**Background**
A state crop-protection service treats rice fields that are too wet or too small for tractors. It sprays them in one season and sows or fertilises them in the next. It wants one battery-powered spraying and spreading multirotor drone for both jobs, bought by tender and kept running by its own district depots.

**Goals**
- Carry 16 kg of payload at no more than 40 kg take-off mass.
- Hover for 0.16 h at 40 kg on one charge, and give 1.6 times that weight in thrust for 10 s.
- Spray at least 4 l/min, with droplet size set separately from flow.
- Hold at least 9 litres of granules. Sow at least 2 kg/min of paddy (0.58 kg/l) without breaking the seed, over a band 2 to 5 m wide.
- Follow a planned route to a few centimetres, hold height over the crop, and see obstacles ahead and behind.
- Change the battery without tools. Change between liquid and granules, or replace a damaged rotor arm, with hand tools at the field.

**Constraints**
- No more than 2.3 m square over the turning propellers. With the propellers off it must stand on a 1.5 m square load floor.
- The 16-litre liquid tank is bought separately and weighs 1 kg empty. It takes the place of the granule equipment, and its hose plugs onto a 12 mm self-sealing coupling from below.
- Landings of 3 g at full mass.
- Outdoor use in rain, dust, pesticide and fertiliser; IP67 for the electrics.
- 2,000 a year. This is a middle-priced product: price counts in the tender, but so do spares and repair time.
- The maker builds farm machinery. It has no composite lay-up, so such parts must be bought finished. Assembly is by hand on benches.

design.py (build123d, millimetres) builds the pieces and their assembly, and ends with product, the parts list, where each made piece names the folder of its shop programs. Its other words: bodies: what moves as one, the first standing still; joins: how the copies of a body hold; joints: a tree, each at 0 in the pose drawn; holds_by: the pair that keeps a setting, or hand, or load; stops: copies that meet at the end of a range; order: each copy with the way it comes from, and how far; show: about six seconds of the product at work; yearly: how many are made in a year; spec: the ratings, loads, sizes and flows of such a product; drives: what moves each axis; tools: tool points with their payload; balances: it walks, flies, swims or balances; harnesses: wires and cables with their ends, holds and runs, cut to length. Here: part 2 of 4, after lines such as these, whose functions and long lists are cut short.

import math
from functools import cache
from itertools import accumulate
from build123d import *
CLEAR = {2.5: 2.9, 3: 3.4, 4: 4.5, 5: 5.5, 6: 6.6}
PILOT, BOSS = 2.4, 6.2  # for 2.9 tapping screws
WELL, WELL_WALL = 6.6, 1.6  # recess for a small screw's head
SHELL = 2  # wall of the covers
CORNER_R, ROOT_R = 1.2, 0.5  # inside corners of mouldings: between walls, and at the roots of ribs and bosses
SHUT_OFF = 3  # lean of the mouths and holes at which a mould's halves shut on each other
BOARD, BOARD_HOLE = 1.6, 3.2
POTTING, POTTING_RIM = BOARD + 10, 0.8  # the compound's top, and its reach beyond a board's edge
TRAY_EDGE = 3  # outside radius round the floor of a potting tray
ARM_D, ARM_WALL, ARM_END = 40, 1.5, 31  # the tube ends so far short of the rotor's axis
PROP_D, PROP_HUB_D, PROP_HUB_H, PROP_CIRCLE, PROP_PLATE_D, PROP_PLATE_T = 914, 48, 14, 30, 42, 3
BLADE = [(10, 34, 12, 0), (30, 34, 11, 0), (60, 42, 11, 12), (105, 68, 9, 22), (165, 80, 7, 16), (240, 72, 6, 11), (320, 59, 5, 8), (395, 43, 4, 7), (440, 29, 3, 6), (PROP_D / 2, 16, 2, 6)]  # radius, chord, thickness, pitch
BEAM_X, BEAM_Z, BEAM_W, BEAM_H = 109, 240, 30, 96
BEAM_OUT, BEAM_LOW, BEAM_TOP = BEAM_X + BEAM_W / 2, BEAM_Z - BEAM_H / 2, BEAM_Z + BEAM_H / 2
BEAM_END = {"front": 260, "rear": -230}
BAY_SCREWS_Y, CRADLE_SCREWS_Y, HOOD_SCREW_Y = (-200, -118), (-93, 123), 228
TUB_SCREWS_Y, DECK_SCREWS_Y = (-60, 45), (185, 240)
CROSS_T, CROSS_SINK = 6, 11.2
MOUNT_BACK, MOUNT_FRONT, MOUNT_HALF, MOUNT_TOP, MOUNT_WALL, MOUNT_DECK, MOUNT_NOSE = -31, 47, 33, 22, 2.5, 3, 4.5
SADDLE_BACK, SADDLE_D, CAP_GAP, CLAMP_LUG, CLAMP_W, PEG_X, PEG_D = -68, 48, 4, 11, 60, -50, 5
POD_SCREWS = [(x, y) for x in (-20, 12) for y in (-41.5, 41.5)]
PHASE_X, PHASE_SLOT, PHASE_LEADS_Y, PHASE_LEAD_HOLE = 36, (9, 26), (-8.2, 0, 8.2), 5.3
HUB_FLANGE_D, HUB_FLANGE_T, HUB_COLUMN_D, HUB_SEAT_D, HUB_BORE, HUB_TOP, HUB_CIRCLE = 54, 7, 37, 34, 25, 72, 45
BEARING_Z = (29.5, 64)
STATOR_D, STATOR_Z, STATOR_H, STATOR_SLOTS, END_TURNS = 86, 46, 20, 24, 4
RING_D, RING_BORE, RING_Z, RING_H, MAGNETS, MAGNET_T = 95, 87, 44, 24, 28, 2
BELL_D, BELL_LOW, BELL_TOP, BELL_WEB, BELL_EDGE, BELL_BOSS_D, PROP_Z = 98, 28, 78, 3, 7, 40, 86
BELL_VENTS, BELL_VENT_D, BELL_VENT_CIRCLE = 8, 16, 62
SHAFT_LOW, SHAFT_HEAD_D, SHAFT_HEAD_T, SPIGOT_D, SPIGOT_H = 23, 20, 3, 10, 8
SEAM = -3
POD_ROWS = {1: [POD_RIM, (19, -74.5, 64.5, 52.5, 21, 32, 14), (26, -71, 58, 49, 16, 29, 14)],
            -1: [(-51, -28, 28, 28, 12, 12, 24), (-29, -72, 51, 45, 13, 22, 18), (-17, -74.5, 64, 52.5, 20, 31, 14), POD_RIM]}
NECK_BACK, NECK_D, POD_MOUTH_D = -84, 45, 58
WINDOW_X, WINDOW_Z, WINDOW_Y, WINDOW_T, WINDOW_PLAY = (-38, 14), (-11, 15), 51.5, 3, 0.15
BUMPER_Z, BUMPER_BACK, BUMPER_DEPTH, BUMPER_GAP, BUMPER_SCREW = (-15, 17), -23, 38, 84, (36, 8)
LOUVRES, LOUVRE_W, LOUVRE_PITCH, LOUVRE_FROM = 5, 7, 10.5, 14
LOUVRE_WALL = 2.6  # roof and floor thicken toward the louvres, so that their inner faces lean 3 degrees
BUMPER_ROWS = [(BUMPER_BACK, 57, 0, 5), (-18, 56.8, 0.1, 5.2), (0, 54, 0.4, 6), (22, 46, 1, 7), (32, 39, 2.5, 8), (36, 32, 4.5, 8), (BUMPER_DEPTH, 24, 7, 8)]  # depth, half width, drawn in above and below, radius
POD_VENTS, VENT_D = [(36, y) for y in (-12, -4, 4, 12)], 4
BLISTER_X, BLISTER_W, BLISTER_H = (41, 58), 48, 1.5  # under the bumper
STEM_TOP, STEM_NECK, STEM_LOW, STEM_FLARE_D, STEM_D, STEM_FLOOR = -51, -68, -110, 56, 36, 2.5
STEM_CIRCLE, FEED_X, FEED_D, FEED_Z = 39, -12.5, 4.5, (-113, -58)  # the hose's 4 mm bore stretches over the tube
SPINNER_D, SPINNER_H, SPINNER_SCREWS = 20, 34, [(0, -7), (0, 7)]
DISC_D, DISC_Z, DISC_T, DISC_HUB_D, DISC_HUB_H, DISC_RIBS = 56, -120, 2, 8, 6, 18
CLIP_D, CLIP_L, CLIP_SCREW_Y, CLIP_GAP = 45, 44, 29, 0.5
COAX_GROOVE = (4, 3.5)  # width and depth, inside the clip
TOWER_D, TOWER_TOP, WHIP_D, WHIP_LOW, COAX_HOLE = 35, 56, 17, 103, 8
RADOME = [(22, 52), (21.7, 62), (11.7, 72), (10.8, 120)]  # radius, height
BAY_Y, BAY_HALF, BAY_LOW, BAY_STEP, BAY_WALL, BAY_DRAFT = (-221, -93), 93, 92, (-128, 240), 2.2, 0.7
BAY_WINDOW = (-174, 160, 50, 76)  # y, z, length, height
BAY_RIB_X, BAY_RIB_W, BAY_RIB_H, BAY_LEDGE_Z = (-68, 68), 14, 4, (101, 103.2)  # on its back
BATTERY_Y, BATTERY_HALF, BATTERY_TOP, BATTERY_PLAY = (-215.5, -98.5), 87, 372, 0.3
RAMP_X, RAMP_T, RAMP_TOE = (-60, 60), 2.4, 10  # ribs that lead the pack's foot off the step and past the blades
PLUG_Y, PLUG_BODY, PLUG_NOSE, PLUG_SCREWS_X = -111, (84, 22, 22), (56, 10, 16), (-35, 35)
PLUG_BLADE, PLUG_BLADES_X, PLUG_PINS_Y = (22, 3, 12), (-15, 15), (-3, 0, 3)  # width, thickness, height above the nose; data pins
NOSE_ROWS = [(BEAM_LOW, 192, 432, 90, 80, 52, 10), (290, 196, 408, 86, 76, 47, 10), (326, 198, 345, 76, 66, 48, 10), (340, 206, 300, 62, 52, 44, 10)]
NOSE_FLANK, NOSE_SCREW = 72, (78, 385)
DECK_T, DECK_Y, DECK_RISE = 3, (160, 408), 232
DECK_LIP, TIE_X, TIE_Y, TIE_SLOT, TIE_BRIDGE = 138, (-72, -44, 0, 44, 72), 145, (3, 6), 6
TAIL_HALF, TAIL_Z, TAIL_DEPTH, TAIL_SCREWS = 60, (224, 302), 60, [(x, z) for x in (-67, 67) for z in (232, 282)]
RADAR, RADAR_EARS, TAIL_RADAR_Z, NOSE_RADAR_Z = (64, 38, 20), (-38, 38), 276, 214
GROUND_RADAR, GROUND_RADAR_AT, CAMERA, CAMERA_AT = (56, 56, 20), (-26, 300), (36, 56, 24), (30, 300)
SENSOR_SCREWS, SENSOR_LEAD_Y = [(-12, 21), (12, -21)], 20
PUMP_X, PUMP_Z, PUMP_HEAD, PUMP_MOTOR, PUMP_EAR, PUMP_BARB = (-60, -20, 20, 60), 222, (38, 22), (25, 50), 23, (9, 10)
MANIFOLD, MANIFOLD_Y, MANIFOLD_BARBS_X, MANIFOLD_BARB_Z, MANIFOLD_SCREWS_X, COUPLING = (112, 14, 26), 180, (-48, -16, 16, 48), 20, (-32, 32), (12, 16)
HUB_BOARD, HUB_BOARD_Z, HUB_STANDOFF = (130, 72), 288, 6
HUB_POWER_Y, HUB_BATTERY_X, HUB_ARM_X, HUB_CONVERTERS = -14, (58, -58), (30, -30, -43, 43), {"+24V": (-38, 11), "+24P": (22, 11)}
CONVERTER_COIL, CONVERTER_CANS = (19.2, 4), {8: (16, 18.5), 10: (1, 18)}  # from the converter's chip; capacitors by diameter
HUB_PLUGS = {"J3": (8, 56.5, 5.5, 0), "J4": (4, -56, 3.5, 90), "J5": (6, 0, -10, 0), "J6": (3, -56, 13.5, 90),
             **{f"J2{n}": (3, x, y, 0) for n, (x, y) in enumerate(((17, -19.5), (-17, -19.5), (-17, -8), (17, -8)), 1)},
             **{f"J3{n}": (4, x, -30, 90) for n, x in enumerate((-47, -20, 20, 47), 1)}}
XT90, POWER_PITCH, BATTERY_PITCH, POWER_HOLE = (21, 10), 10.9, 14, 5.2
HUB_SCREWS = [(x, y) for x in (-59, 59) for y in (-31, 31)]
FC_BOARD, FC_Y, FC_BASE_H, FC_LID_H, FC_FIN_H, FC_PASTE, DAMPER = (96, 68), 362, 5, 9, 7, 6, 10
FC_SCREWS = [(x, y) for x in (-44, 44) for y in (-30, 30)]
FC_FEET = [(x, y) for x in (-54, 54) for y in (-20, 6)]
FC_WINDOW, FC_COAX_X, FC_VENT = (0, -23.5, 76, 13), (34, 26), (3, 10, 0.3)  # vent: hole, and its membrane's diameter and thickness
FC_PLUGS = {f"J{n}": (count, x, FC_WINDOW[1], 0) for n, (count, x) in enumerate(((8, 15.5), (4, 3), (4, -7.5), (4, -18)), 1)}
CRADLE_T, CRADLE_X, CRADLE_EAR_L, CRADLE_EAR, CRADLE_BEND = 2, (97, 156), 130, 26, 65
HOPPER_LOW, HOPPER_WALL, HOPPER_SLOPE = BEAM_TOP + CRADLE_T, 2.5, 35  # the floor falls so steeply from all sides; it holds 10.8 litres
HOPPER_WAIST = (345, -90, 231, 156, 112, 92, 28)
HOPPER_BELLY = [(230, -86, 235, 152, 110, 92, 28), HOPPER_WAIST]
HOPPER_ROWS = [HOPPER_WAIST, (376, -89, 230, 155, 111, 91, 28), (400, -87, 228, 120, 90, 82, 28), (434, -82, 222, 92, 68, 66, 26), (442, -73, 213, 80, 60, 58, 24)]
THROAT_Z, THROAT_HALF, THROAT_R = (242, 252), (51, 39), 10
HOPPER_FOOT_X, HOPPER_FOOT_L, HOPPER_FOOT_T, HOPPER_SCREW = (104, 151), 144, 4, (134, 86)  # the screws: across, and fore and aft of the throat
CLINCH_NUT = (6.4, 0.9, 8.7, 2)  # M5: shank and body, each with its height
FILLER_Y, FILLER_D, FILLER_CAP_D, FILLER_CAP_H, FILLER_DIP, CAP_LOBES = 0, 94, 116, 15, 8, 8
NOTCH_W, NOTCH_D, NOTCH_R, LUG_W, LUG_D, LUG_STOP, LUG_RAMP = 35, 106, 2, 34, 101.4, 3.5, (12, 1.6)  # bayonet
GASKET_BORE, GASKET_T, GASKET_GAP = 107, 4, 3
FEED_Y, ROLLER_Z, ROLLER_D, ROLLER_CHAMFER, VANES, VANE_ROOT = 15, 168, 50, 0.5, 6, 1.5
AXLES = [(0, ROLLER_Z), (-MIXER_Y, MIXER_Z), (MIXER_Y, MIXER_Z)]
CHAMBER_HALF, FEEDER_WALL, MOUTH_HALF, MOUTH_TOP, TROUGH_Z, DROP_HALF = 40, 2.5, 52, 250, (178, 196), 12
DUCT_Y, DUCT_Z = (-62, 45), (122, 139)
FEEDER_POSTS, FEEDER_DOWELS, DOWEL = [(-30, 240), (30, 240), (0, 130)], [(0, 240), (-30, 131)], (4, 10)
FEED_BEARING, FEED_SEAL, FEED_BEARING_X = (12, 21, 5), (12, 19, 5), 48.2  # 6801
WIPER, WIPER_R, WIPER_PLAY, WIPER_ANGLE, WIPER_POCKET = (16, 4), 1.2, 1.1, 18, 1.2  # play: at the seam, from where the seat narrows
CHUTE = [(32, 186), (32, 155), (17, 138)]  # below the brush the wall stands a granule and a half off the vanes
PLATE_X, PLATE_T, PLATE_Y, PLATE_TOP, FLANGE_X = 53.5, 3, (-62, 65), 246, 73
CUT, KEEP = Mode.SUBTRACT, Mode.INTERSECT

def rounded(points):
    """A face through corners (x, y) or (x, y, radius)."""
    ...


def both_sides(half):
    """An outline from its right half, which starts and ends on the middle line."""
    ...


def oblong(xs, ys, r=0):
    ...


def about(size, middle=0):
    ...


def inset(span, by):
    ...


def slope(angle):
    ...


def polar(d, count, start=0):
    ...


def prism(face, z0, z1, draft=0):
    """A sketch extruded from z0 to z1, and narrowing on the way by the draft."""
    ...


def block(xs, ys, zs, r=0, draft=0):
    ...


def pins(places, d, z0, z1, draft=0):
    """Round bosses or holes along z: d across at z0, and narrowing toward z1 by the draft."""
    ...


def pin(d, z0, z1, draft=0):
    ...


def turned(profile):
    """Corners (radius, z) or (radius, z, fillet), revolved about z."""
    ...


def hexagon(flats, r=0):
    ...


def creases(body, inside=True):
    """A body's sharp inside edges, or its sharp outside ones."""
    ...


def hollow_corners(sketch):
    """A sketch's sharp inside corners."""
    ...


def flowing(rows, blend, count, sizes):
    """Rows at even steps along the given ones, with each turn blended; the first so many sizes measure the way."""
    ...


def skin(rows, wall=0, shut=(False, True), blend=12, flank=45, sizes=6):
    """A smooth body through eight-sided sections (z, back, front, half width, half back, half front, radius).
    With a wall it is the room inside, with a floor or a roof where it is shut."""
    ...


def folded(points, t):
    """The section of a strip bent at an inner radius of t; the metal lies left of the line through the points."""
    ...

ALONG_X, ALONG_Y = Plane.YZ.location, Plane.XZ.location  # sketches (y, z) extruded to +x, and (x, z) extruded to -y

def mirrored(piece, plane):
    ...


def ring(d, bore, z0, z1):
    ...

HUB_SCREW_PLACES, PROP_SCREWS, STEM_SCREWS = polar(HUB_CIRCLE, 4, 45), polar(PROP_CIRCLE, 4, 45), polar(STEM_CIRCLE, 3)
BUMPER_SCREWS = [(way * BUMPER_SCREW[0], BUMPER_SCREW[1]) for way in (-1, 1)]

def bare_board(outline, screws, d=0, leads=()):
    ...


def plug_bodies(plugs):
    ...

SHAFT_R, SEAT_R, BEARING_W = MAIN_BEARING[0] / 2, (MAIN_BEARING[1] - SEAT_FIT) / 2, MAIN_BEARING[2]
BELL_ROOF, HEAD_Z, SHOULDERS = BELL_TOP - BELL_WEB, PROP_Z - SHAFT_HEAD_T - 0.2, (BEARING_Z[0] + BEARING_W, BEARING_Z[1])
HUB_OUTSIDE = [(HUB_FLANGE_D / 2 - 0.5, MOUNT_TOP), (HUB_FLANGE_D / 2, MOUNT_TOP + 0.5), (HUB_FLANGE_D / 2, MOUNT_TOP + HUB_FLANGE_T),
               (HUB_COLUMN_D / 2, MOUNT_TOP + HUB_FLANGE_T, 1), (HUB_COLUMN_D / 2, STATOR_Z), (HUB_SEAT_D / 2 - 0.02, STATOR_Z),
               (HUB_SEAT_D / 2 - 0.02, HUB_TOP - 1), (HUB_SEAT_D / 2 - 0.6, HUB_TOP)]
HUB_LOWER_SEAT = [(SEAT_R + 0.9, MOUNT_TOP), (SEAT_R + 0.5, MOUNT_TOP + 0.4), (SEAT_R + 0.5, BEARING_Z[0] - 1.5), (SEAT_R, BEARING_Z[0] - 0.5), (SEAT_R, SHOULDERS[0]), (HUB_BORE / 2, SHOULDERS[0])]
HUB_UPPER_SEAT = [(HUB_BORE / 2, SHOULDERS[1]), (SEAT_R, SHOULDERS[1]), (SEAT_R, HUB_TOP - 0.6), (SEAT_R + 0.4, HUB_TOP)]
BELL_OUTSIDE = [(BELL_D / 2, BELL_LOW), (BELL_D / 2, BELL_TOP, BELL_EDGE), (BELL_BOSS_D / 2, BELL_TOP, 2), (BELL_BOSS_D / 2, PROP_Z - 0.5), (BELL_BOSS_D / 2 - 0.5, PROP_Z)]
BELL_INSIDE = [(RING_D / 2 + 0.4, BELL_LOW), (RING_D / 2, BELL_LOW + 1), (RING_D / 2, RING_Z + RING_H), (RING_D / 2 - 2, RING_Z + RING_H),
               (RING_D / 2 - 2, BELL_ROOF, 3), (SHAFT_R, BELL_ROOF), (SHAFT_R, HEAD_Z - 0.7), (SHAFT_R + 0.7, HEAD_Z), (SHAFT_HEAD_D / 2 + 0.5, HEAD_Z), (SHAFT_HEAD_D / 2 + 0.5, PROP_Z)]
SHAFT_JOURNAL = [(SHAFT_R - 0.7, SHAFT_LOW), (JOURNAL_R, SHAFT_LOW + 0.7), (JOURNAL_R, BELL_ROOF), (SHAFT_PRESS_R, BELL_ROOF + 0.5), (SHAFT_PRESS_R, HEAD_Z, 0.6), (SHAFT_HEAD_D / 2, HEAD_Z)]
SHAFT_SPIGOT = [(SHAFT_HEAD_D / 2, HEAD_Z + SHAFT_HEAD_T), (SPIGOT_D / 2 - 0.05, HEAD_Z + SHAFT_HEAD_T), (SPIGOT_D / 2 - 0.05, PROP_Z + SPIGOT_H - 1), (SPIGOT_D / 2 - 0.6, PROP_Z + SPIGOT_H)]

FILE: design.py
def make_stator_hub():
    """Each bearing is pressed in from its own end, against a shoulder."""
    with BuildPart() as hub:
        revolve(Plane.XZ * rounded(HUB_OUTSIDE + (HUB_LOWER_SEAT + HUB_UPPER_SEAT)[::-1]))
        add(pins(HUB_SCREW_PLACES, 4, MOUNT_TOP, MOUNT_TOP + HUB_FLANGE_T), mode=CUT)
    return hub.part


BELL_VENT_PLACES = polar(BELL_VENT_CIRCLE, BELL_VENTS)


def make_motor_bell():
    """With its magnets it is balanced to G6.3, as the propeller is: the arms pass their first bending mode as the rotors run up."""
    with BuildPart() as bell:
        revolve(Plane.XZ * rounded(BELL_OUTSIDE + BELL_INSIDE[::-1]))
        add(pins(BELL_VENT_PLACES, BELL_VENT_D, BELL_ROOF, BELL_TOP), mode=CUT)
        add(pins(PROP_SCREWS, 4, BELL_ROOF, PROP_Z), mode=CUT)
    return bell.part


def make_rotor_shaft():
    with BuildPart() as shaft:
        revolve(Plane.XZ * rounded([(0, SHAFT_LOW), *SHAFT_JOURNAL, *SHAFT_SPIGOT, (0, PROP_Z + SPIGOT_H)]))
    return shaft.part


SPACER = (16.5, 2 * SHAFT_R + 0.1, 0, SHOULDERS[1] - SHOULDERS[0])  # between the inner rings: outside, bore, from, to
COLLAR = (*SPACER[:3], BELL_ROOF - BEARING_Z[1] - BEARING_W)


def make_bearing_spacer():
    return ring(*SPACER)


def make_shaft_collar():
    return ring(*COLLAR)


def make_propeller_plate():
    with BuildPart() as plate:
        with BuildSketch():
            Circle(PROP_PLATE_D / 2)
            Circle(SPIGOT_D / 2, mode=CUT)
            with Locations(PROP_SCREWS):
                Circle(CLEAR[4] / 2, mode=CUT)
        extrude(amount=PROP_PLATE_T)
    return plate.part


def make_stator():
    with BuildPart() as stator:
        with BuildSketch(Plane.XY.offset(STATOR_Z)):
            Circle(STATOR_D / 2)
            Circle(HUB_SEAT_D / 2, mode=CUT)
            with PolarLocations(STATOR_D / 2, STATOR_SLOTS, 180 / STATOR_SLOTS):
                Rectangle(20, 1.5, mode=CUT)
        extrude(amount=STATOR_H)
        chamfer(stator.edges().filter_by(GeomType.CIRCLE).group_by(SortBy.RADIUS)[0], 0.5)
        with BuildSketch(Plane.XY.offset(STATOR_Z - END_TURNS)):
            with PolarLocations(STATOR_D / 2 - 9, STATOR_SLOTS):
                Rectangle(14, 6)
        extrude(amount=STATOR_H + 2 * END_TURNS)
    return stator.part


def make_magnet_ring():
    with BuildPart() as rotor:
        add(ring(RING_D - 0.05, RING_BORE, RING_Z, RING_Z + RING_H))
        chamfer(rotor.edges().filter_by(GeomType.CIRCLE).group_by(SortBy.RADIUS)[-1], 0.5)
        with BuildSketch(Plane.XY.offset(RING_Z)):
            with PolarLocations(RING_BORE / 2, MAGNETS):
                Rectangle(2 * MAGNET_T, 1.5)
        extrude(amount=RING_H, mode=CUT)
    return rotor.part


@cache
def make_ccw_propeller():
    with BuildPart() as blade:
        for r, chord, thick, pitch in flowing(BLADE, 30, 19, 1):
            with BuildSketch(Plane.YZ.offset(r).rotated((pitch, 0, 0))):
                Ellipse(chord / 2, thick / 2)
        loft()
    with BuildPart() as propeller:
        Cylinder(PROP_HUB_D / 2, PROP_HUB_H, rotation=(0, 0, 90))
        with PolarLocations(0, 2):
            add(blade.part)
        Hole(SPIGOT_D / 2)
        with Locations(PROP_SCREWS):
            Hole(2.1)
    return propeller.part


def make_cw_propeller():
    return mirrored(make_ccw_propeller(), Plane.XZ)


# ---------------------------------------------------------------- pod shells and atomizer

NECK_AXIS = Pos(0, 0, SEAM) * ALONG_X


def pod_skin(way, wall=0):
    return skin(POD_ROWS[way], wall, (way < 0, way > 0), blend=7, sizes=1)


def pod_neck(way, wall=0):
    return NECK_AXIS * pin(NECK_D - 2 * wall, NECK_BACK - 1, SADDLE_BACK + 4) & block((NECK_BACK + wall, 0), about(60), (SEAM, SEAM + way * 30), draft=3)


def window_outline(play=0):
    (x0, x1), (z0, z1) = inset(WINDOW_X, -play), inset(WINDOW_Z, -play)
    return rounded([(x0, SEAM), (x0 + 0.5, z0, 2), (x1 - 0.5, z0, 2), (x1, SEAM), (x1 - 1, z1, 2), (x0 + 1, z1, 2)])


def pod_openings(way):
    """For the arm, the bumper and the two windows."""
    lip = BUMPER_Z[way > 0] + (0.3 if way > 0 else -0.9)
    return [NECK_AXIS * pin(ARM_D + 1, NECK_BACK - 20, SADDLE_BACK + 4), block((MOUNT_FRONT + BUMPER_BACK - 1.8, 90), about(160), (SEAM, lip), draft=3),
            *(ALONG_Y * prism(window_outline(WINDOW_PLAY), side * (WINDOW_Y - 3), side * (WINDOW_Y + 20)) for side in (1, -1))]


def pod_shell(way, posts, *blisters):
    """The upper (1) or lower (-1) shell."""
    with BuildPart() as room:
        add(pod_skin(way, SHELL) - posts)
        fillet(creases(room.part, inside=False).filter_by(lambda edge: abs((edge @ 0.5).Z - SEAM) > 1), CORNER_R)
    with BuildPart() as shell:
        add([pod_skin(way), pod_neck(way)])
        fillet(creases(shell.part), CORNER_R)
        for blister in blisters:
            add(blister)
        add(room.part, mode=CUT)
        add(pod_openings(way), mode=CUT)
    return shell.part


POD_ROOF, POD_GRIP = POD_ROWS[1][-1][0], 13


def make_pod_top():
    with BuildPart() as top:
        add(pod_shell(1, pins(POD_SCREWS, BOSS, MOUNT_DECK, POD_ROOF, -0.6)))
        add(pins(POD_SCREWS, PILOT + 0.1, MOUNT_DECK, POD_GRIP, 0.6), mode=CUT)
        add(pins(POD_SCREWS, 3.2, POD_GRIP + 1.5, POD_ROOF, -1), mode=CUT)
        add(pin(POD_MOUTH_D, POD_ROOF, POD_ROOF - 3, -3), mode=CUT)
        add(block((0, PHASE_X + PHASE_SLOT[0] / 2), about(PHASE_SLOT[1]), (POD_ROOF, POD_ROOF - 3), 4, -3), mode=CUT)
    return top.part


def make_pod_bowl():
    with BuildPart() as bowl:
        add(pod_shell(-1, pins(POD_SCREWS, WELL + 2 * WELL_WALL, 0, STEM_TOP, -0.6),
                      Pos(0, 0, -BLISTER_H) * pod_skin(-1) & block(BLISTER_X, about(BLISTER_W), (BUMPER_Z[0], STEM_TOP), 6, 3)))
        add(pins(POD_SCREWS, WELL + 2 * WELL_WALL, 0, SEAM, -0.6))
        add(pins(POD_SCREWS, WELL, -SHELL, STEM_TOP, -0.6), mode=CUT)
        add(pins(POD_SCREWS, CLEAR[3], 0, -SHELL), mode=CUT)
        add(pins(STEM_SCREWS, CLEAR[3], STEM_TOP, STEM_TOP + 3), mode=CUT)
        add(block((FEED_X - 6, 10), about(20), (STEM_TOP, STEM_TOP + 3), 8, -3), mode=CUT)
        add(pins(POD_VENTS, VENT_D, STEM_TOP, -25), mode=CUT)
    return bowl.part


def make_pod_window():
    with BuildPart() as window:
        extrude(window_outline(), WINDOW_T)
    return window.part


def bumper_form(wall=0):
    with BuildPart() as form:
        for depth, half, edge, r in BUMPER_ROWS:
            roof = wall * LOUVRE_WALL / SHELL if depth > LOUVRE_FROM else wall
            with BuildSketch(Plane.XY.offset(depth - wall * max(0, depth / BUMPER_DEPTH) ** 3)):
                add(oblong(about(2 * (half - wall)), inset(BUMPER_Z, edge + roof), r - wall))
        loft(ruled=True)
    return form.part


def bumper_gap():
    return block(about(BUMPER_GAP), about(80), (0, BUMPER_BACK), draft=-3)


def bumper_louvres():
    return [block(about(LOUVRE_W, (k - (LOUVRES - 1) / 2) * LOUVRE_PITCH), about(60), (LOUVRE_FROM, BUMPER_DEPTH + 1), draft=-0.6) for k in range(LOUVRES)]


def make_pod_bumper():
    with BuildPart() as bumper:
        add(bumper_form())
        posts = [block(about(WELL + 2 * WELL_WALL, x), (y - WELL / 2 - WELL_WALL, y + 20), (0, BUMPER_DEPTH), 4, -0.6) for x, y in BUMPER_SCREWS]
        add(bumper_form(SHELL) - posts, mode=CUT)
        add([bumper_gap(), *bumper_louvres()], mode=CUT)
        add(pins(BUMPER_SCREWS, WELL, 3, BUMPER_DEPTH + 1, -0.6), mode=CUT)
        add(pins(BUMPER_SCREWS, CLEAR[3], 0, 3), mode=CUT)
    return bumper.part


STEM_SEAT = STEM_LOW + STEM_FLOOR


def stem_form(wall=0):
    floor = STEM_LOW + wall * STEM_FLOOR / SHELL
    return turned([(0, floor), (STEM_D / 2 - 0.5 - wall, floor, 2.5 - wall), (STEM_D / 2 - wall, STEM_NECK + wall / 4, 12 + wall), (STEM_FLARE_D / 2 - 1.2 * wall, STEM_TOP), (0, STEM_TOP)])


def make_atomizer_stem():
    with BuildPart() as stem:
        add(stem_form())
        add(stem_form(SHELL) - pins(STEM_SCREWS, BOSS - 0.4, STEM_TOP, STEM_NECK, -0.6), mode=CUT)
        add(pins(STEM_SCREWS, PILOT + 0.1, STEM_TOP, STEM_TOP - 8.5, 0.6), mode=CUT)
        add(pin(7, STEM_LOW, STEM_SEAT), mode=CUT)
        add(pins(SPINNER_SCREWS, CLEAR[2.5], STEM_LOW, STEM_SEAT), mode=CUT)
        add(pins([(FEED_X, 0)], FEED_D + 0.06, STEM_LOW, STEM_SEAT), mode=CUT)
        add(pins([(-FEED_X, 0)], VENT_D, STEM_LOW, STEM_SEAT), mode=CUT)  # the pod's drain
    return stem.part


def make_feed_tube():
    return ring(FEED_D, FEED_D - 1, *FEED_Z)


DISC_FLAT = 1.5  # from the axis to the flat of the motor's shaft


def make_atomizer_disc():
    with BuildPart() as disc:
        add(pin(DISC_D, DISC_Z, DISC_Z + DISC_T, 10))
        add(pin(DISC_HUB_D, DISC_Z + DISC_T, DISC_Z + DISC_HUB_H, 2))
        with PolarLocations(0, DISC_RIBS):
            add(block((16, DISC_D / 2 - 1), about(1.4), (DISC_Z + DISC_T, DISC_Z + 2 * DISC_T), draft=3))
        add(pin(4.1, DISC_Z, DISC_Z + 3), mode=CUT)
        add(pin(4.1, DISC_Z + 3, STEM_LOW) & block((-3, DISC_FLAT + 0.05), about(6), (DISC_Z, STEM_LOW)), mode=CUT)
    return disc.part


def make_atomizer_motor():
    with BuildPart() as motor:
        add(pin(SPINNER_D, STEM_SEAT, STEM_SEAT + SPINNER_H))
        add(pin(6.1, STEM_SEAT, STEM_SEAT + SPINNER_H - 4), mode=CUT)
        add(pins(SPINNER_SCREWS, 2.5, STEM_SEAT, STEM_SEAT + 5), mode=CUT)
    return motor.part


def make_atomizer_shaft():
    with BuildPart() as shaft:
        add(pin(6, DISC_Z + DISC_HUB_H, STEM_SEAT + SPINNER_H - 4.1))
        add(pin(4, DISC_Z - 6, DISC_Z + DISC_HUB_H))
        add(block((DISC_FLAT, 3), about(6), (DISC_Z - 6, DISC_Z + DISC_HUB_H)), mode=CUT)
    return shaft.part


# ---------------------------------------------------------------- antennas

CLIP_SCREWS = [(0, -CLIP_SCREW_Y), (0, CLIP_SCREW_Y)]


def clip_form(d, top, wall=0):
    """Half of the clip round the arm, with a post of d across its end."""
    with BuildPart() as form:
        add(ALONG_X * pin(CLIP_D - 2 * wall, *about(CLIP_L + 2)))
        add(block(about(CLIP_L - 2 * wall), about(2 * CLIP_D), (CLIP_GAP, CLIP_D), draft=3), mode=KEEP)
        add(pin(d - 2 * wall, top - wall, CLIP_GAP, -0.7))
    return form.part


def coax_groove(wall=0):
    """From the holes in the arm's sides round to the post."""
    width, depth = COAX_GROOVE
    return ALONG_X * pin(ARM_D + 2 * (depth + wall), *about(CLIP_L)) & block(about(width + 2 * wall), about(2 * CLIP_D), (CLIP_GAP, CLIP_D), draft=1)


def antenna_clip(d, top, lug):
    with BuildPart() as clip:
        add([clip_form(d, top), coax_groove(SHELL)])
        add(block(about(BOSS + 1), about(2 * CLIP_SCREW_Y + BOSS + 1), (CLIP_GAP, lug), 3, 1))
        add([ALONG_X * pin(ARM_D, *about(CLIP_L + 2)), coax_groove()], mode=CUT)
        add(pin(d - 2 * SHELL, top - SHELL, 0, -0.7), mode=CUT)
    return clip.part


CLIP_LUGS = (8, 6)  # base, foot


def make_antenna_base():
    with BuildPart() as base:
        add(antenna_clip(TOWER_D, TOWER_TOP, CLIP_LUGS[0]))
        fillet(creases(base.part).sort_by(Axis.Z)[-1], CORNER_R)
        add(pins(CLIP_SCREWS, PILOT - 0.1, CLIP_GAP, CLIP_LUGS[0], -0.6), mode=CUT)
        add(pin(COAX_HOLE, TOWER_TOP - 3, TOWER_TOP), mode=CUT)
    return base.part


def make_antenna_foot():
    with BuildPart() as foot:
        add(antenna_clip(WHIP_D, WHIP_LOW, CLIP_LUGS[1]))
        fillet(foot.edges().sort_by(Axis.Z)[-1], 2.5)
        add(pins(CLIP_SCREWS, CLEAR[3], CLIP_GAP, CLIP_LUGS[1]), mode=CUT)
    return foot.part


def make_radome():
    (skirt, low), (collar, shoulder), (rod, neck), (tip, top) = RADOME
    seat = TOWER_D / 2 + 0.1
    with BuildPart() as radome:
        revolve(Plane.XZ * rounded([(skirt, low), (collar, shoulder, 4), (rod, neck, 3), (tip, top, 3), (0, top), (0, top - SHELL), (tip - SHELL, top - SHELL, 1),
                                    (rod - SHELL, neck - 1.5, 4), (seat - 0.15, shoulder + 0.5, 2), (seat, TOWER_TOP), (seat + 0.05, low)]))
    return radome.part


def make_rtk_antenna():
    with BuildPart() as antenna:
        add(pin(28, TOWER_TOP, TOWER_TOP + 6))
        add(pin(16, TOWER_TOP + 6, TOWER_TOP + 56))
    return antenna.part


DIPOLE_L = 64


def make_radio_antenna():
    with BuildPart() as antenna:
        add(pin(WHIP_D - 2 * SHELL - 0.1, WHIP_LOW - SHELL - DIPOLE_L, WHIP_LOW - SHELL))
    return antenna.part


# ---------------------------------------------------------------- battery and bay

BAY_FLANGE = 3
BAY_SCREWS = [(side * BEAM_X, y) for side in (1, -1) for y in BAY_SCREWS_Y]
PLUG_SCREWS = [(x, PLUG_Y + y) for x in PLUG_SCREWS_X for y in (-5, 5)]


def bay_form(wall=0, ribs=BAY_RIB_X):
    """A tub with two ribs down its back, and a step in its front, under which the socket hangs."""
    top, corner = BEAM_TOP + BAY_FLANGE, CORNER_R + BAY_WALL - wall
    with BuildPart() as form:
        add(block(about(2 * (BAY_HALF - wall)), inset(BAY_Y, wall), (top, BAY_LOW + wall), 18 - wall, BAY_DRAFT))
        fillet(form.edges().group_by(Axis.Z)[0], 10 - wall)
        add(block(about(300), (BAY_STEP[0] - wall, 0), (BAY_STEP[1] + wall, 0), draft=-BAY_DRAFT), mode=CUT)
        fillet(creases(form.part), CORNER_R + wall)
        fillet(creases(form.part, inside=False).filter_by_position(Axis.Z, 0, BEAM_TOP), corner)
        for x in ribs:
            for z in (top, BAY_LOW + wall):
                with BuildSketch(Plane((x, BAY_Y[0] - BAY_RIB_H + BAY_RIB_W / 2, z))):
                    add(hexagon(BAY_RIB_W - 2 * (wall + (top - z) * slope(BAY_DRAFT)), corner))
            loft(ruled=True)
    return form.part


def bay_window(side, reach=BAY_HALF + 5):
    y, z, length, height = BAY_WINDOW
    return ALONG_X * block(about(length, y), about(height, z), (side * (BAY_HALF - 8), side * reach), 8, -2)


def bay_ramps(play=0):
    edge, front, floor, top = BAY_STEP[0] - BAY_WALL, BAY_Y[1] - BAY_WALL / 2, BAY_STEP[1] + BAY_WALL, BEAM_TOP + BAY_FLANGE
    side = rounded([(edge, floor), (edge + 0.3, floor + RAMP_TOE + play), (front - 1, top + play), (front, top + play), (front, floor)])
    return [ALONG_X * prism(side, *about(20, x)) & block(about(RAMP_T + 2 * play, x), about(200, front), (floor, top + 10), draft=0.5) for x in RAMP_X]


def make_battery_bay():
    with BuildPart() as room:
        add(bay_form(BAY_WALL))
        add(bay_ramps(), mode=CUT)
        fillet(creases(room.part, inside=False).filter_by_position(Axis.Z, BAY_STEP[1], BEAM_TOP).filter_by(lambda edge: abs((edge % 0.5).X) < 0.5), ROOT_R)
    with BuildPart() as bay:
        add(bay_form())
        add(ALONG_Y * block(BAY_RIB_X, BAY_LEDGE_Z, (-BAY_Y[0] - 4, -BAY_Y[0] + 1), draft=3))
        fillet(creases(bay.part), ROOT_R)
        add(block(about(2 * BEAM_X + 16), inset(BAY_SCREWS_Y, -10), (BEAM_TOP + BAY_FLANGE, BEAM_TOP), 6, 3))
        fillet(creases(bay.part).filter_by_position(Axis.Z, *about(0.1, BEAM_TOP)), CORNER_R)
        add(room.part, mode=CUT)
        add([bay_window(1), bay_window(-1)], mode=CUT)
        add(pins(BAY_SCREWS, CLEAR[4], BEAM_TOP, BEAM_TOP + BAY_FLANGE), mode=CUT)
        step = (BAY_STEP[1], BAY_STEP[1] + BAY_WALL)
        add(block(about(PLUG_NOSE[0] + 1), about(PLUG_NOSE[1] + 1, PLUG_Y), step, 2), mode=CUT)
        add(pins(PLUG_SCREWS, CLEAR[3], *step), mode=CUT)
        for x in (-48, -16, 16, 48):  # drains
            add(block(about(14, x), about(50, BAY_WINDOW[0]), (BAY_LOW, BAY_LOW + BAY_WALL), 6), mode=CUT)
    return bay.part


GUARD_PLACES = [(side * (BATTERY_HALF - 10), y) for side in (1, -1) for y in inset(BATTERY_Y, 10)]
GUARD = (25, 25, 36)


def plug_blades():
    top = BAY_STEP[1] + PLUG_NOSE[2]
    return [block(about(PLUG_BLADE[0], x), about(PLUG_BLADE[1], PLUG_Y), (top, top + PLUG_BLADE[2])) for x in PLUG_BLADES_X] + [pins([(0, PLUG_Y + y) for y in PLUG_PINS_Y], 1.5, top, top + 7)]


def make_battery():
    y, z, _, height = BAY_WINDOW
    catch = z + height / 2 - BATTERY_PLAY
    wall = BAY_HALF - BAY_WALL - (BEAM_TOP + BAY_FLANGE - catch) * slope(BAY_DRAFT)
    with BuildPart() as battery:
        add(block(about(2 * BATTERY_HALF), BATTERY_Y, (BAY_LOW + BAY_WALL, BATTERY_TOP), 14))
        fillet(battery.edges().group_by(Axis.Z)[0], 9)
        add(Pos(0, 0, -BATTERY_PLAY) * bay_form(BAY_WALL + BATTERY_PLAY, ribs=()))  # the bay guides it, and spares the socket
        foot, sole = BAY_STEP[0] - 5, BAY_LOW + BAY_WALL
        add(ALONG_X * prism(rounded([(foot - 10, sole), (foot, sole + 20), (foot, BAY_STEP[1] + 5), (0, BAY_STEP[1] + 5), (0, sole)]), *about(200)), mode=CUT)
        add(bay_ramps(2), mode=CUT)
        add(block(about(PLUG_NOSE[0] + 1.2), about(PLUG_NOSE[1] + 1.2, PLUG_Y), (BAY_STEP[1], BAY_STEP[1] + PLUG_NOSE[2] + 1), 2), mode=CUT)
        add([Pos(0, 0, 1) * blade for blade in plug_blades()], mode=CUT)  # its sprung jaws, drawn as plain slots
        for side in (1, -1):  # latches, which catch in the bay's windows
            barb = rounded([(side * (BATTERY_HALF - 1), catch - 16), (side * (wall + 0.8), catch - 2), (side * (wall + 0.8), catch), (side * (BATTERY_HALF - 1), catch)])
            add(ALONG_Y * prism(barb, *about(24, -y)))
        add(ALONG_Y * block(about(78), (306, 326), (-BATTERY_Y[0], 12 - BATTERY_Y[0]), 4, 5))  # release bar
        add(ALONG_Y * block(about(56), (338, 366), (-BATTERY_Y[0], 3 - BATTERY_Y[0]), 4, 10))  # charge gauge
        add(ALONG_Y * prism(folded([(-56, BATTERY_TOP), (-50, BATTERY_TOP + 22), (50, BATTERY_TOP + 22), (56, BATTERY_TOP)], 9).moved(Pos(0, -3)), *about(22, -sum(BATTERY_Y) / 2)))
        with Locations([(x, y, BATTERY_TOP) for x, y in GUARD_PLACES]):
            add(make_battery_guard(), mode=CUT)
    return battery.part


def make_battery_guard():
    with BuildPart() as guard:
        add(block(about(GUARD[0]), about(GUARD[1]), (3 - GUARD[2], 3), 8))
        fillet(guard.edges().group_by(Axis.Z)[-1], 2.5)
    return guard.part


def make_battery_socket():
    with BuildPart() as inlet:
        add(block(about(PLUG_BODY[0]), about(PLUG_BODY[1], PLUG_Y), (BAY_STEP[1] - PLUG_BODY[2], BAY_STEP[1]), 2))
        add(block(about(PLUG_NOSE[0]), about(PLUG_NOSE[1], PLUG_Y), (BAY_STEP[1], BAY_STEP[1] + PLUG_NOSE[2]), 2))
        add(plug_blades())
        add(pins(PLUG_SCREWS, 3, BAY_STEP[1], BAY_STEP[1] - 8), mode=CUT)
    return inlet.part


# ---------------------------------------------------------------- nose and tail

DECK_LOW = BEAM_LOW - DECK_T
DECK_SCREWS = [(side * BEAM_X, y) for side in (1, -1) for y in DECK_SCREWS_Y]
NOSE_SCREWS = [(side * NOSE_SCREW[0], NOSE_SCREW[1]) for side in (1, -1)]
HOOD_SCREWS = [(side * BEAM_X, HOOD_SCREW_Y) for side in (1, -1)]
DAMPER_PLACES = [(x, FC_Y + y) for x, y in FC_FEET]
SENSOR_PLACES = [(a + x, b + y) for a, b in (GROUND_RADAR_AT, CAMERA_AT) for x, y in SENSOR_SCREWS]
MANIFOLD_SCREWS = [(x, MANIFOLD_Y) for x in MANIFOLD_SCREWS_X]
DECK_OUTLINE = [(0, 90), (86, 90), (86, 172, 3), (118, 172, 6), (118, 254, 6), (90, 254, 3), (90, 394, 8), (46, 394, 3), (46, 470), (0, 470)]
DECK_WINDOWS = [(-46, 220, 72, 52), (46, 220, 72, 52), (0, 362, 76, 44)]
EAR_T = 3


def deck_plan():
    with BuildSketch() as plan:
        add(rounded(both_sides(DECK_OUTLINE)))
        for x, y, w, h in DECK_WINDOWS:
            add(oblong(about(w, x), about(h, y), 8), mode=CUT)
        for d, places in ((CLEAR[4], DECK_SCREWS + DAMPER_PLACES), (CLEAR[3], SENSOR_PLACES + MANIFOLD_SCREWS), (COUPLING[0] + 1, [(0, MANIFOLD_Y)]),
                          (11, [(x, y + SENSOR_LEAD_Y) for x, y in (GROUND_RADAR_AT, CAMERA_AT)])):
            with Locations(places):
                Circle(d / 2, mode=CUT)
    return plan.sketch


TIE_SLOTS_X, RADAR_LEAD_D = [x for middle in TIE_X for x in about(TIE_BRIDGE + TIE_SLOT[0], middle)], 12


def make_nose_deck():
    """Its rear lip carries the cable ties, its front flange the radar."""
    with BuildPart() as deck:
        extrude(Plane.YZ * folded([(DECK_LIP, DECK_RISE - DECK_T), (DECK_Y[0], DECK_RISE - DECK_T), (DECK_Y[0], DECK_LOW), (DECK_Y[1], DECK_LOW), (DECK_Y[1], DECK_RISE)], DECK_T), BEAM_OUT, both=True)
        extrude(deck_plan(), BEAM_TOP, mode=KEEP)
        for x in TIE_SLOTS_X:
            add(block(about(TIE_SLOT[0], x), about(TIE_SLOT[1], TIE_Y), about(10, DECK_RISE), 1), mode=CUT)
        add(ALONG_Y * pins([(x, NOSE_RADAR_Z) for x in RADAR_EARS], 3, *about(10, -DECK_Y[1])), mode=CUT)
        add(ALONG_Y * pins([(0, NOSE_RADAR_Z + 6)], RADAR_LEAD_D, *about(10, -DECK_Y[1])), mode=CUT)
        add(pins(NOSE_SCREWS, 3, DECK_LOW, BEAM_LOW), mode=CUT)
    return deck.part


def nose_skin(wall=0):
    return Rot(0, 0, 90) * skin(NOSE_ROWS, wall, blend=30, flank=NOSE_FLANK)


def nose_step():
    """What the cage takes out of the cover."""
    y = BEAM_END["front"] + CROSS_T + 1
    return ALONG_X * prism(rounded([(0, 100), (y + 10, 100), (y, BEAM_TOP), (0, BEAM_TOP)]), -200, 200)


def nose_window():
    half, top = RADAR[0] / 2 + 1, NOSE_RADAR_Z + RADAR[1] / 2 + 1
    return ALONG_Y * prism(rounded([(-half - 2.5, DECK_LOW), (half + 2.5, DECK_LOW), (half, top, 4), (-half, top, 4)]), -DECK_Y[1], -DECK_Y[1] - 50)


def make_nose_cover():
    with BuildPart() as room:
        add(nose_skin(SHELL))
        fillet(room.faces().sort_by(Axis.Z)[-1].edges(), CORNER_R)
    with BuildPart() as cover:
        add(nose_skin())
        add(block(about(2 * BEAM_X + 14), about(20, HOOD_SCREW_Y), (BEAM_TOP, BEAM_TOP + EAR_T), 6, 3))
        add(block(about(2 * NOSE_SCREW[0] + 14), about(16, NOSE_SCREW[1]), (BEAM_LOW, BEAM_LOW + EAR_T), 6, 3))
        add(room.part, mode=CUT)
        add(nose_step(), mode=CUT)
        add(nose_window(), mode=CUT)
        add(pins(HOOD_SCREWS, CLEAR[4], BEAM_TOP, BEAM_TOP + EAR_T) + pins(NOSE_SCREWS, CLEAR[3], BEAM_LOW, BEAM_LOW + EAR_T), mode=CUT)
    return cover.part


def tail_form(wall=0):
    with BuildPart() as form:
        for depth, side, low, top in ((0, 0, 0, 0), (40, 5, 5, 1), (54, 10, 18, 1.5), (TAIL_DEPTH - wall, 14, 27, 2.5)):
            with BuildSketch(Plane.XY.offset(depth)):
                add(oblong(about(2 * (TAIL_HALF - side - wall)), inset((TAIL_Z[0] + low, TAIL_Z[1] - top), wall), 10 - wall))
        loft(ruled=True)
    return form.part


TAIL_RADAR_SEAT = TAIL_DEPTH + 1 - RADAR[2]
TAIL_RADAR_SCREWS = [(x, TAIL_RADAR_Z) for x in RADAR_EARS]


def make_tail_cover():
    with BuildPart() as cover:
        add(tail_form())
        for x, z in TAIL_SCREWS[2:]:
            add(block(about(2 * x + 12), about(12, z), (0, EAR_T), 5, 3))
        add(tail_form(SHELL) - pins(TAIL_RADAR_SCREWS, BOSS - 0.4, TAIL_RADAR_SEAT + EAR_T, TAIL_DEPTH, -0.6), mode=CUT)
        add(pins(TAIL_RADAR_SCREWS, PILOT + 0.1, TAIL_RADAR_SEAT, TAIL_DEPTH - 3, 0.6), mode=CUT)
        add(block(about(RADAR[0] + 0.6), about(RADAR[1] + 0.6, TAIL_RADAR_Z), (TAIL_DEPTH, TAIL_DEPTH - 3), 4, -2), mode=CUT)
        add(pins(TAIL_SCREWS, CLEAR[4], 0, EAR_T), mode=CUT)
    return cover.part


def make_obstacle_radar():
    with BuildPart() as radar:
        add(block(about(RADAR[0]), about(RADAR[1]), (0, RADAR[2]), 4))
        chamfer(radar.edges().group_by(Axis.Z)[-1], 0.8)
        add(block(inset(RADAR_EARS, -4), about(10), (0, EAR_T), 4))
        add(pins([(x, 0) for x in RADAR_EARS], CLEAR[3], 0, EAR_T), mode=CUT)
    return radar.part


def belly_sensor(size, eye):
    with BuildPart() as sensor:
        add(block(about(size[0]), about(size[1]), (0, -size[2]), 4))
        fillet(sensor.edges().group_by(Axis.Z)[0], 2)
        add(pin(eye, -size[2], -size[2] - 3, 20))
        add(pins(SENSOR_SCREWS, 3, 0, -7), mode=CUT)
    return sensor.part


def make_terrain_radar():
    return belly_sensor(GROUND_RADAR, 44)


def make_camera():
    return belly_sensor(CAMERA, 18)


def make_pump():
    """Head toward +z, gear motor through the crossbeam."""
    with BuildPart() as pump:
        add(pin(PUMP_HEAD[0], 0, PUMP_HEAD[1]))
        add(pin(PUMP_MOTOR[0], 0, -PUMP_MOTOR[1]))
        add(block(about(10), about(2 * PUMP_EAR + 8), (0, EAR_T), 4))
        add(pins([(x, -6) for x in about(2 * PUMP_BARB[0])], FEED_D, PUMP_HEAD[1], PUMP_HEAD[1] + PUMP_BARB[1]))
        add(pins([(0, y) for y in about(2 * PUMP_EAR)], CLEAR[3], 0, EAR_T), mode=CUT)
        add([pin(30, 4, PUMP_HEAD[1] - 4), pin(5.1, -10, PUMP_HEAD[1])], mode=CUT)
    return pump.part


MANIFOLD_TIP = MANIFOLD[1] / 2 + PUMP_BARB[1]


def make_manifold():
    """The liquid tank's hose plugs in from below. The coupling's valve, which shuts when it is out, is left out"""
    (length, width, height), barbs = MANIFOLD, [(x, MANIFOLD_BARB_Z) for x in MANIFOLD_BARBS_X]
    with BuildPart() as manifold:
        add([block(about(length), about(width), (0, height), 3), pin(COUPLING[0], 0, -COUPLING[1]), ALONG_Y * pins(barbs, FEED_D, 0, -MANIFOLD_TIP)])
        add(ALONG_X * pins([(0, MANIFOLD_BARB_Z)], 8, *about(length - 6)), mode=CUT)
        add([pin(7, -COUPLING[1], MANIFOLD_BARB_Z), ALONG_Y * pins(barbs, FEED_D - 1, 0, -MANIFOLD_TIP)], mode=CUT)
        add(pins([(x, 0) for x in MANIFOLD_SCREWS_X], 3, 0, 7), mode=CUT)
    return manifold.part


def make_pump_rotor():
    with BuildPart() as rotor:
        add(pin(5, -9.9, PUMP_HEAD[1]))
        add(pin(28, 4.1, 6))
        add(pins(polar(19, 3), 8.5, 6, PUMP_HEAD[1] - 4.1))
    return rotor.part


def make_hub_board():
    holes = [(x, y) for xs, pitch in ((HUB_ARM_X, POWER_PITCH), (HUB_BATTERY_X, BATTERY_PITCH)) for x in xs for y in about(pitch, HUB_POWER_Y)]
    return bare_board(oblong(*map(about, HUB_BOARD), 3), HUB_SCREWS, POWER_HOLE, holes)


def tray_form(board, standoff, wall=0):
    """The tray in which a board is potted, about the board's underside. Its walls thin toward the rim."""
    more = POTTING_RIM + SHELL - wall
    with BuildPart() as form:
        extrude(Plane.XY.offset(wall - standoff) * oblong(*(about(size + 2 * more) for size in board), 3 + more), POTTING + standoff - wall, taper=-0.6 if wall else 0.6)
        fillet(form.edges().group_by(Axis.Z)[0], TRAY_EDGE - wall)
    return form.part


def hub_posts():
    return pins(HUB_SCREWS, 7, 0, SHELL - HUB_STANDOFF, -2)

def make_hub_tray():
    with BuildPart() as tray:
        add(tray_form(HUB_BOARD, HUB_STANDOFF))
        add(tray_form(HUB_BOARD, HUB_STANDOFF, SHELL) - hub_posts(), mode=CUT)
        add(pins(HUB_SCREWS, CLEAR[3], -HUB_STANDOFF, 0, -0.6), mode=CUT)
    return tray.part


def make_hub_potting():
    """The small parts and wires in it are not cut out"""
    with BuildPart() as potting:
        add(tray_form(HUB_BOARD, HUB_STANDOFF, SHELL) - hub_posts())
        add([block(*map(about, HUB_BOARD), (0, BOARD), 3), *plug_bodies(HUB_PLUGS), pins(HUB_SCREWS, WELL, BOARD, POTTING)], mode=CUT)
        add([block(about(XT90[1], x), about(XT90[0], HUB_POWER_Y), (BOARD, POTTING)) for x in HUB_ARM_X], mode=CUT)
        with Locations(*HUB_CONVERTERS.values()):
            add(block(*(about(13.5, middle) for middle in CONVERTER_COIL), (BOARD, BOARD + 5)), mode=CUT)
            add([pins([place], d, BOARD, POTTING) for d, place in CONVERTER_CANS.items()], mode=CUT)
    return potting.part


def make_flight_controller():
    return bare_board(oblong(*map(about, FC_BOARD), 3), FC_SCREWS)


def case_form(height, wall=0):
    return block(about(FC_BOARD[0] - 2 * wall), about(FC_BOARD[1] - 2 * wall), (0, height - wall), 3, 2)


def case_room(depth):
    """The hollow of a case half, which leaves a post in each corner."""
    (x, y), (a, b) = (v / 2 - SHELL for v in FC_BOARD), (v - 3.5 for v in FC_SCREWS[-1])
    return prism(rounded(both_sides([(0, -y), (a, -y, 1.5), (a, -b, 3), (x, -b, 1.5), (x, b, 1.5), (a, b, 3), (a, y, 1.5), (0, y)])), 0, depth, 4)


def lid_casting():
    x, y, w, h = FC_WINDOW
    with BuildPart() as lid:
        add(case_form(FC_LID_H))
        add(case_room(FC_LID_H - SHELL), mode=CUT)
        add(block(about(w, x), about(h, y), (FC_LID_H, FC_LID_H - 3), 3, -6), mode=CUT)
        with GridLocations(7, 0, 11, 1):
            add(block(about(2.4), (y + h / 2 + 3, FC_BOARD[1] / 2 - 3), (FC_LID_H, FC_LID_H + FC_FIN_H), draft=3))
    return lid.part


def make_controller_lid():
    with BuildPart() as lid:
        add(lid_casting())
        add(pins(FC_SCREWS, 3, 0, FC_LID_H), mode=CUT)
    return lid.part


def make_controller_base():
    """It lies rim up under the board; its ears stand on the dampers."""
    feet = [(x, -y) for x, y in FC_FEET]
    with BuildPart() as base:
        add(case_form(FC_BASE_H))
        for x, y in feet[2:]:
            add(block(about(2 * x + 11), about(11, y), (0, EAR_T), 5, 3))
        add(case_room(FC_BASE_H - SHELL), mode=CUT)
        add(pins(FC_SCREWS, CLEAR[3], FC_BASE_H, 0, -1) + pins(feet, CLEAR[4], 0, EAR_T), mode=CUT)
        add(pin(FC_VENT[0], FC_BASE_H - SHELL, FC_BASE_H), mode=CUT)  # for the barometer
    return base.part


def make_controller_potting():
    """A stiff paste that shuts the lid's window round the plugs; a dab of it seals each antenna plug in its well."""
    x, y, w, h = FC_WINDOW
    with BuildPart() as potting:
        add(block(about(w, x), about(h, y), (BOARD + FC_LID_H, BOARD + FC_LID_H - FC_PASTE), 3, -6))
        add([*plug_bodies(FC_PLUGS), pins([(side * u, y) for side in (1, -1) for u in FC_COAX_X], 6, BOARD, POTTING)], mode=CUT)
    return potting.part


def make_case_vent():
    with BuildPart() as vent:
        add(pin(FC_VENT[1], 0, FC_VENT[2]))
    return vent.part


def make_damper():
    with BuildPart() as damper:
        add([pin(DAMPER, 0, DAMPER), pin(4, -DAMPER, 2 * DAMPER)])
    return damper.part


# ---------------------------------------------------------------- hopper

HOPPER_SIDES = [Pos(0, FEED_Y, 0) * Rot(0, 0, angle) for angle in (0, 180)]
HOPPER_SCREWS = [(HOPPER_SCREW[0], way * HOPPER_SCREW[1]) for way in (1, -1)]
CRADLE_HOLES = [(CLEAR[4], [(BEAM_X, y - FEED_Y) for y in CRADLE_SCREWS_Y]), (CLINCH_NUT[0], HOPPER_SCREWS)]


def cradle_plan(reach):
    end, ear, edge = CRADLE_SCREWS_Y[1] - FEED_Y + 9, CRADLE_EAR_L / 2, CRADLE_X[1] - 10
    half = [(CRADLE_X[0], end, 4), (BEAM_OUT - 2, end, 6), (edge, HOPPER_SCREW[1] + 9, 6), (edge, ear, 3), (reach, ear, 0)]
    with BuildSketch() as plan:
        add(rounded(half + [(x, -y, r) for x, y, r in half[::-1]]))
        for d, places in CRADLE_HOLES:
            with Locations(places):
                Circle(d / 2, mode=CUT)
    return plan.sketch


def make_hopper_cradle():
    bend = math.radians(CRADLE_BEND)
    with BuildPart() as cradle:
        section = folded([(CRADLE_X[0], 0), (CRADLE_X[1], 0), (CRADLE_X[1] + CRADLE_EAR * math.cos(bend), CRADLE_EAR * math.sin(bend))], CRADLE_T)
        extrude(Plane.XZ * section, 150, both=True)
        extrude(cradle_plan(200), 2 * CRADLE_EAR, mode=KEEP)
    return cradle.part


HOPPER_TOP = HOPPER_ROWS[-1][0]
THROAT_OPENING = (2 * THROAT_HALF[1] - 7, 2 * THROAT_HALF[0] - 7, THROAT_R - 3.5)


def throat_section(wall=0):
    return oblong(about(2 * (THROAT_HALF[1] - wall)), about(2 * (THROAT_HALF[0] - wall)), THROAT_R - wall)


def hopper_floor(wall=0):
    """The cone that rises from the throat, about the throat's middle."""
    knee = THROAT_Z[1] + wall * slope(45 - HOPPER_SLOPE / 2)
    return prism(throat_section(wall), knee, HOPPER_TOP + 1, HOPPER_SLOPE - 90) + prism(throat_section(wall), knee, THROAT_Z[0] + wall, 2)


def hopper_form(wall=0):
    """Throat, floor, belly and dome, shut at both ends as it leaves the mould."""
    with BuildPart() as form:
        add([skin(HOPPER_BELLY, wall, (False, False)), skin(HOPPER_ROWS, wall, blend=20)], rotation=(0, 0, 90))
        add(HOPPER_SIDES[0] * hopper_floor(wall), mode=KEEP)
    return form.part


def make_hopper():
    with BuildPart() as hopper:
        add(hopper_form())
        add(hopper_form(HOPPER_WALL), mode=CUT)
        with BuildSketch(Plane((0, FILLER_Y, HOPPER_TOP))) as filler:
            Circle(NOTCH_D / 2)
            Rectangle(NOTCH_W, 2 * NOTCH_D, mode=KEEP)
            fillet(filler.vertices(), NOTCH_R)
            Circle(FILLER_D / 2)
        extrude(amount=-2 * HOPPER_WALL, mode=CUT)
        add(block(about(THROAT_OPENING[0]), about(THROAT_OPENING[1], FEED_Y), (THROAT_Z[0], THROAT_Z[0] + HOPPER_WALL), THROAT_OPENING[2]), mode=CUT)
    return hopper.part


def make_hopper_foot():
    """An open wedge with two tabs, welded under the hopper's floor."""
    (inner, outer), half, floor = HOPPER_FOOT_X, HOPPER_FOOT_L / 2, HOPPER_LOW + HOPPER_FOOT_T
    with BuildPart() as foot:
        for wall, low, draft, mode in ((0, HOPPER_LOW, 0.6, Mode.ADD), (HOPPER_WALL + 1, floor, -0.6, CUT)):
            corners = [(inner + wall, half - wall, 6 - wall), (outer - wall, half - wall, 24 - wall)]
            add(prism(rounded(corners + [(x, -y, r) for x, y, r in corners[::-1]]), low, HOPPER_WAIST[0], draft), mode=mode)
        add(block(about(24, HOPPER_SCREW[0]), about(2 * HOPPER_SCREW[1] + 22), (HOPPER_LOW, floor), 10, 3))
        add(hopper_floor(), mode=CUT)
        add(pins([*HOPPER_SCREWS, (HOPPER_SCREW[0], 0)], CLEAR[5], HOPPER_LOW, floor, -1), mode=CUT)  # the middle one drains
    return foot.part


CAP_TURN = round(math.degrees(math.asin((LUG_W / 2 - LUG_STOP) / (LUG_D / 2)) + math.asin(NOTCH_W / LUG_D)), 1)  # from the notches to the stop
CAP_PLACE = Pos(0, FILLER_Y, HOPPER_TOP) * Rot(0, 0, 90 - CAP_TURN)


def filler_cap_form(wall=0):
    r, rim, floor = FILLER_D / 2 - 0.3 - wall, FILLER_CAP_D / 2 - wall, wall - FILLER_DIP
    seat = GASKET_BORE / 2 + 0.4 - wall  # the gasket is stretched over it
    return turned([(0, floor), (r - 0.4, floor, 2.5 - wall), (r, 1 + wall), (seat, 1 + wall), (seat + 0.1, GASKET_GAP + wall),
                   (rim - 0.3, GASKET_GAP + wall), (rim, FILLER_CAP_H), (0, FILLER_CAP_H)])


def make_filler_cap():
    """A dished bayonet cap with a lobed rim and a grip bar. A short turn clockwise draws it down on its gasket, with about 1.6 N m."""
    half, under, low, (ramp, drop) = LUG_W / 2, -HOPPER_WALL, 2.5 - FILLER_DIP, LUG_RAMP
    lug = rounded([(-half, low), (half, low), (half, GASKET_GAP + 1), (half - LUG_STOP, GASKET_GAP + 1), (half - LUG_STOP, under), (ramp - half, under), (-half, under - drop)])
    with BuildPart() as cap:
        add(filler_cap_form())
        with PolarLocations(0, 2):
            add(ALONG_X * prism(lug, FILLER_D / 2 - 4, LUG_D / 2 + 1, 0.6) & pin(LUG_D, low, FILLER_CAP_H))
        add(pins(polar(FILLER_CAP_D - SHELL, CAP_LOBES), 6, FILLER_CAP_H, GASKET_GAP, 2))
        add(filler_cap_form(SHELL), mode=CUT)
        add(block(about(FILLER_D - 10), about(2.6), (SHELL - FILLER_DIP, FILLER_CAP_H), 1, 0.7))
    return cap.part


def make_cap_gasket():
    return ring(FILLER_CAP_D - 1, GASKET_BORE, 0, GASKET_T)


# ---------------------------------------------------------------- spreader

FEED_FRAME = Pos(0, FEED_Y, 0) * ALONG_X  # x forward from the roller, y up, z to the right
FEEDER_OUT = CHAMBER_HALF + FEEDER_WALL
WIPER_PLACE = Pos(0, ROLLER_Z) * Rot(0, 0, WIPER_ANGLE) * Pos(ROLLER_D / 2 + 0.1 + WIPER[0] / 2, 0)


def feeder_section(wall, past):
    """Trough, roller shroud, chute and air duct, grown by a wall, which takes in the brush's seat; the three mouths reach so far past their ends."""
    r, knee = ROLLER_D / 2 + 1, 2 + wall
    with BuildSketch() as section:
        add(rounded(both_sides([(0, TROUGH_Z[0] - 8), (r - 14, TROUGH_Z[0] - 8 - 1.2 * wall), (MOUTH_HALF + wall, TROUGH_Z[1] - wall / 2, knee), (MOUTH_HALF + wall, MOUTH_TOP + past), (0, MOUTH_TOP + past)])))
        with Locations((0, ROLLER_Z)):
            Circle(r + wall)
        if wall:
            add(WIPER_PLACE * oblong(*(about(size + WIPER_PLAY + 2 * wall) for size in WIPER), knee))
        (y0, z0), (y1, z1), (y2, z2) = CHUTE
        add(rounded([(-DROP_HALF - wall, z2), (y2 + 1.35 * wall, z2), (y1 + wall, z1 - 0.4 * wall, knee), (y0 + wall, z0), (-DROP_HALF - wall, z0)]))
        add(oblong(inset(DUCT_Y, -past), inset(DUCT_Z, -wall)))
        fillet(hollow_corners(section), 1 if wall else ROOT_R)
    return section.face()


def feeder_form(wall, past, depth):
    mouths = [(0, MOUTH_TOP + past, depth), *((y, sum(DUCT_Z) / 2, depth) for y in inset(DUCT_Y, -past))]
    with BuildPart() as form:
        extrude(feeder_section(wall, past), depth, taper=0.6)
        rim = form.faces().sort_by(Axis.Z)[-1].edges()
        fillet(rim - ShapeList(rim.sort_by_distance(mouth)[0] for mouth in mouths), CORNER_R + wall)
    return form.part


def feeder_mouths():
    """What leans the rims round the hopper's throat and the funnel's spout, which both reach inside. The rear rim butts on the nozzle."""
    spans = [(about(4 * MOUTH_HALF), (MOUTH_TOP, MOUTH_TOP + 10)), ((DUCT_Y[1], DUCT_Y[1] + 10), inset(DUCT_Z, -2 * FEEDER_WALL))]
    return [block(xs, ys, (0, PLATE_X), draft=-SHUT_OFF) for xs, ys in spans]


def wiper_seat():
    return WIPER_PLACE * block(*(about(size + WIPER_PLAY) for size in WIPER), (0, CHAMBER_HALF + WIPER_POCKET), WIPER_R + WIPER_PLAY / 2, 0.6)


FEEDER_LUG_H = (8, 3)  # right, left
DOWEL_X = PLATE_X + PLATE_T - DOWEL[1]
FEEDER_SEATS = {"bearing": (AXLES, FEED_BEARING[1] - 0.03, FEED_BEARING_X), "seal": (AXLES, FEED_SEAL[1], FEEDER_OUT),
                "dowel": (FEEDER_DOWELS, DOWEL[0] - 0.02, DOWEL_X)}  # places, diameter and floor; cut in one set-up after moulding
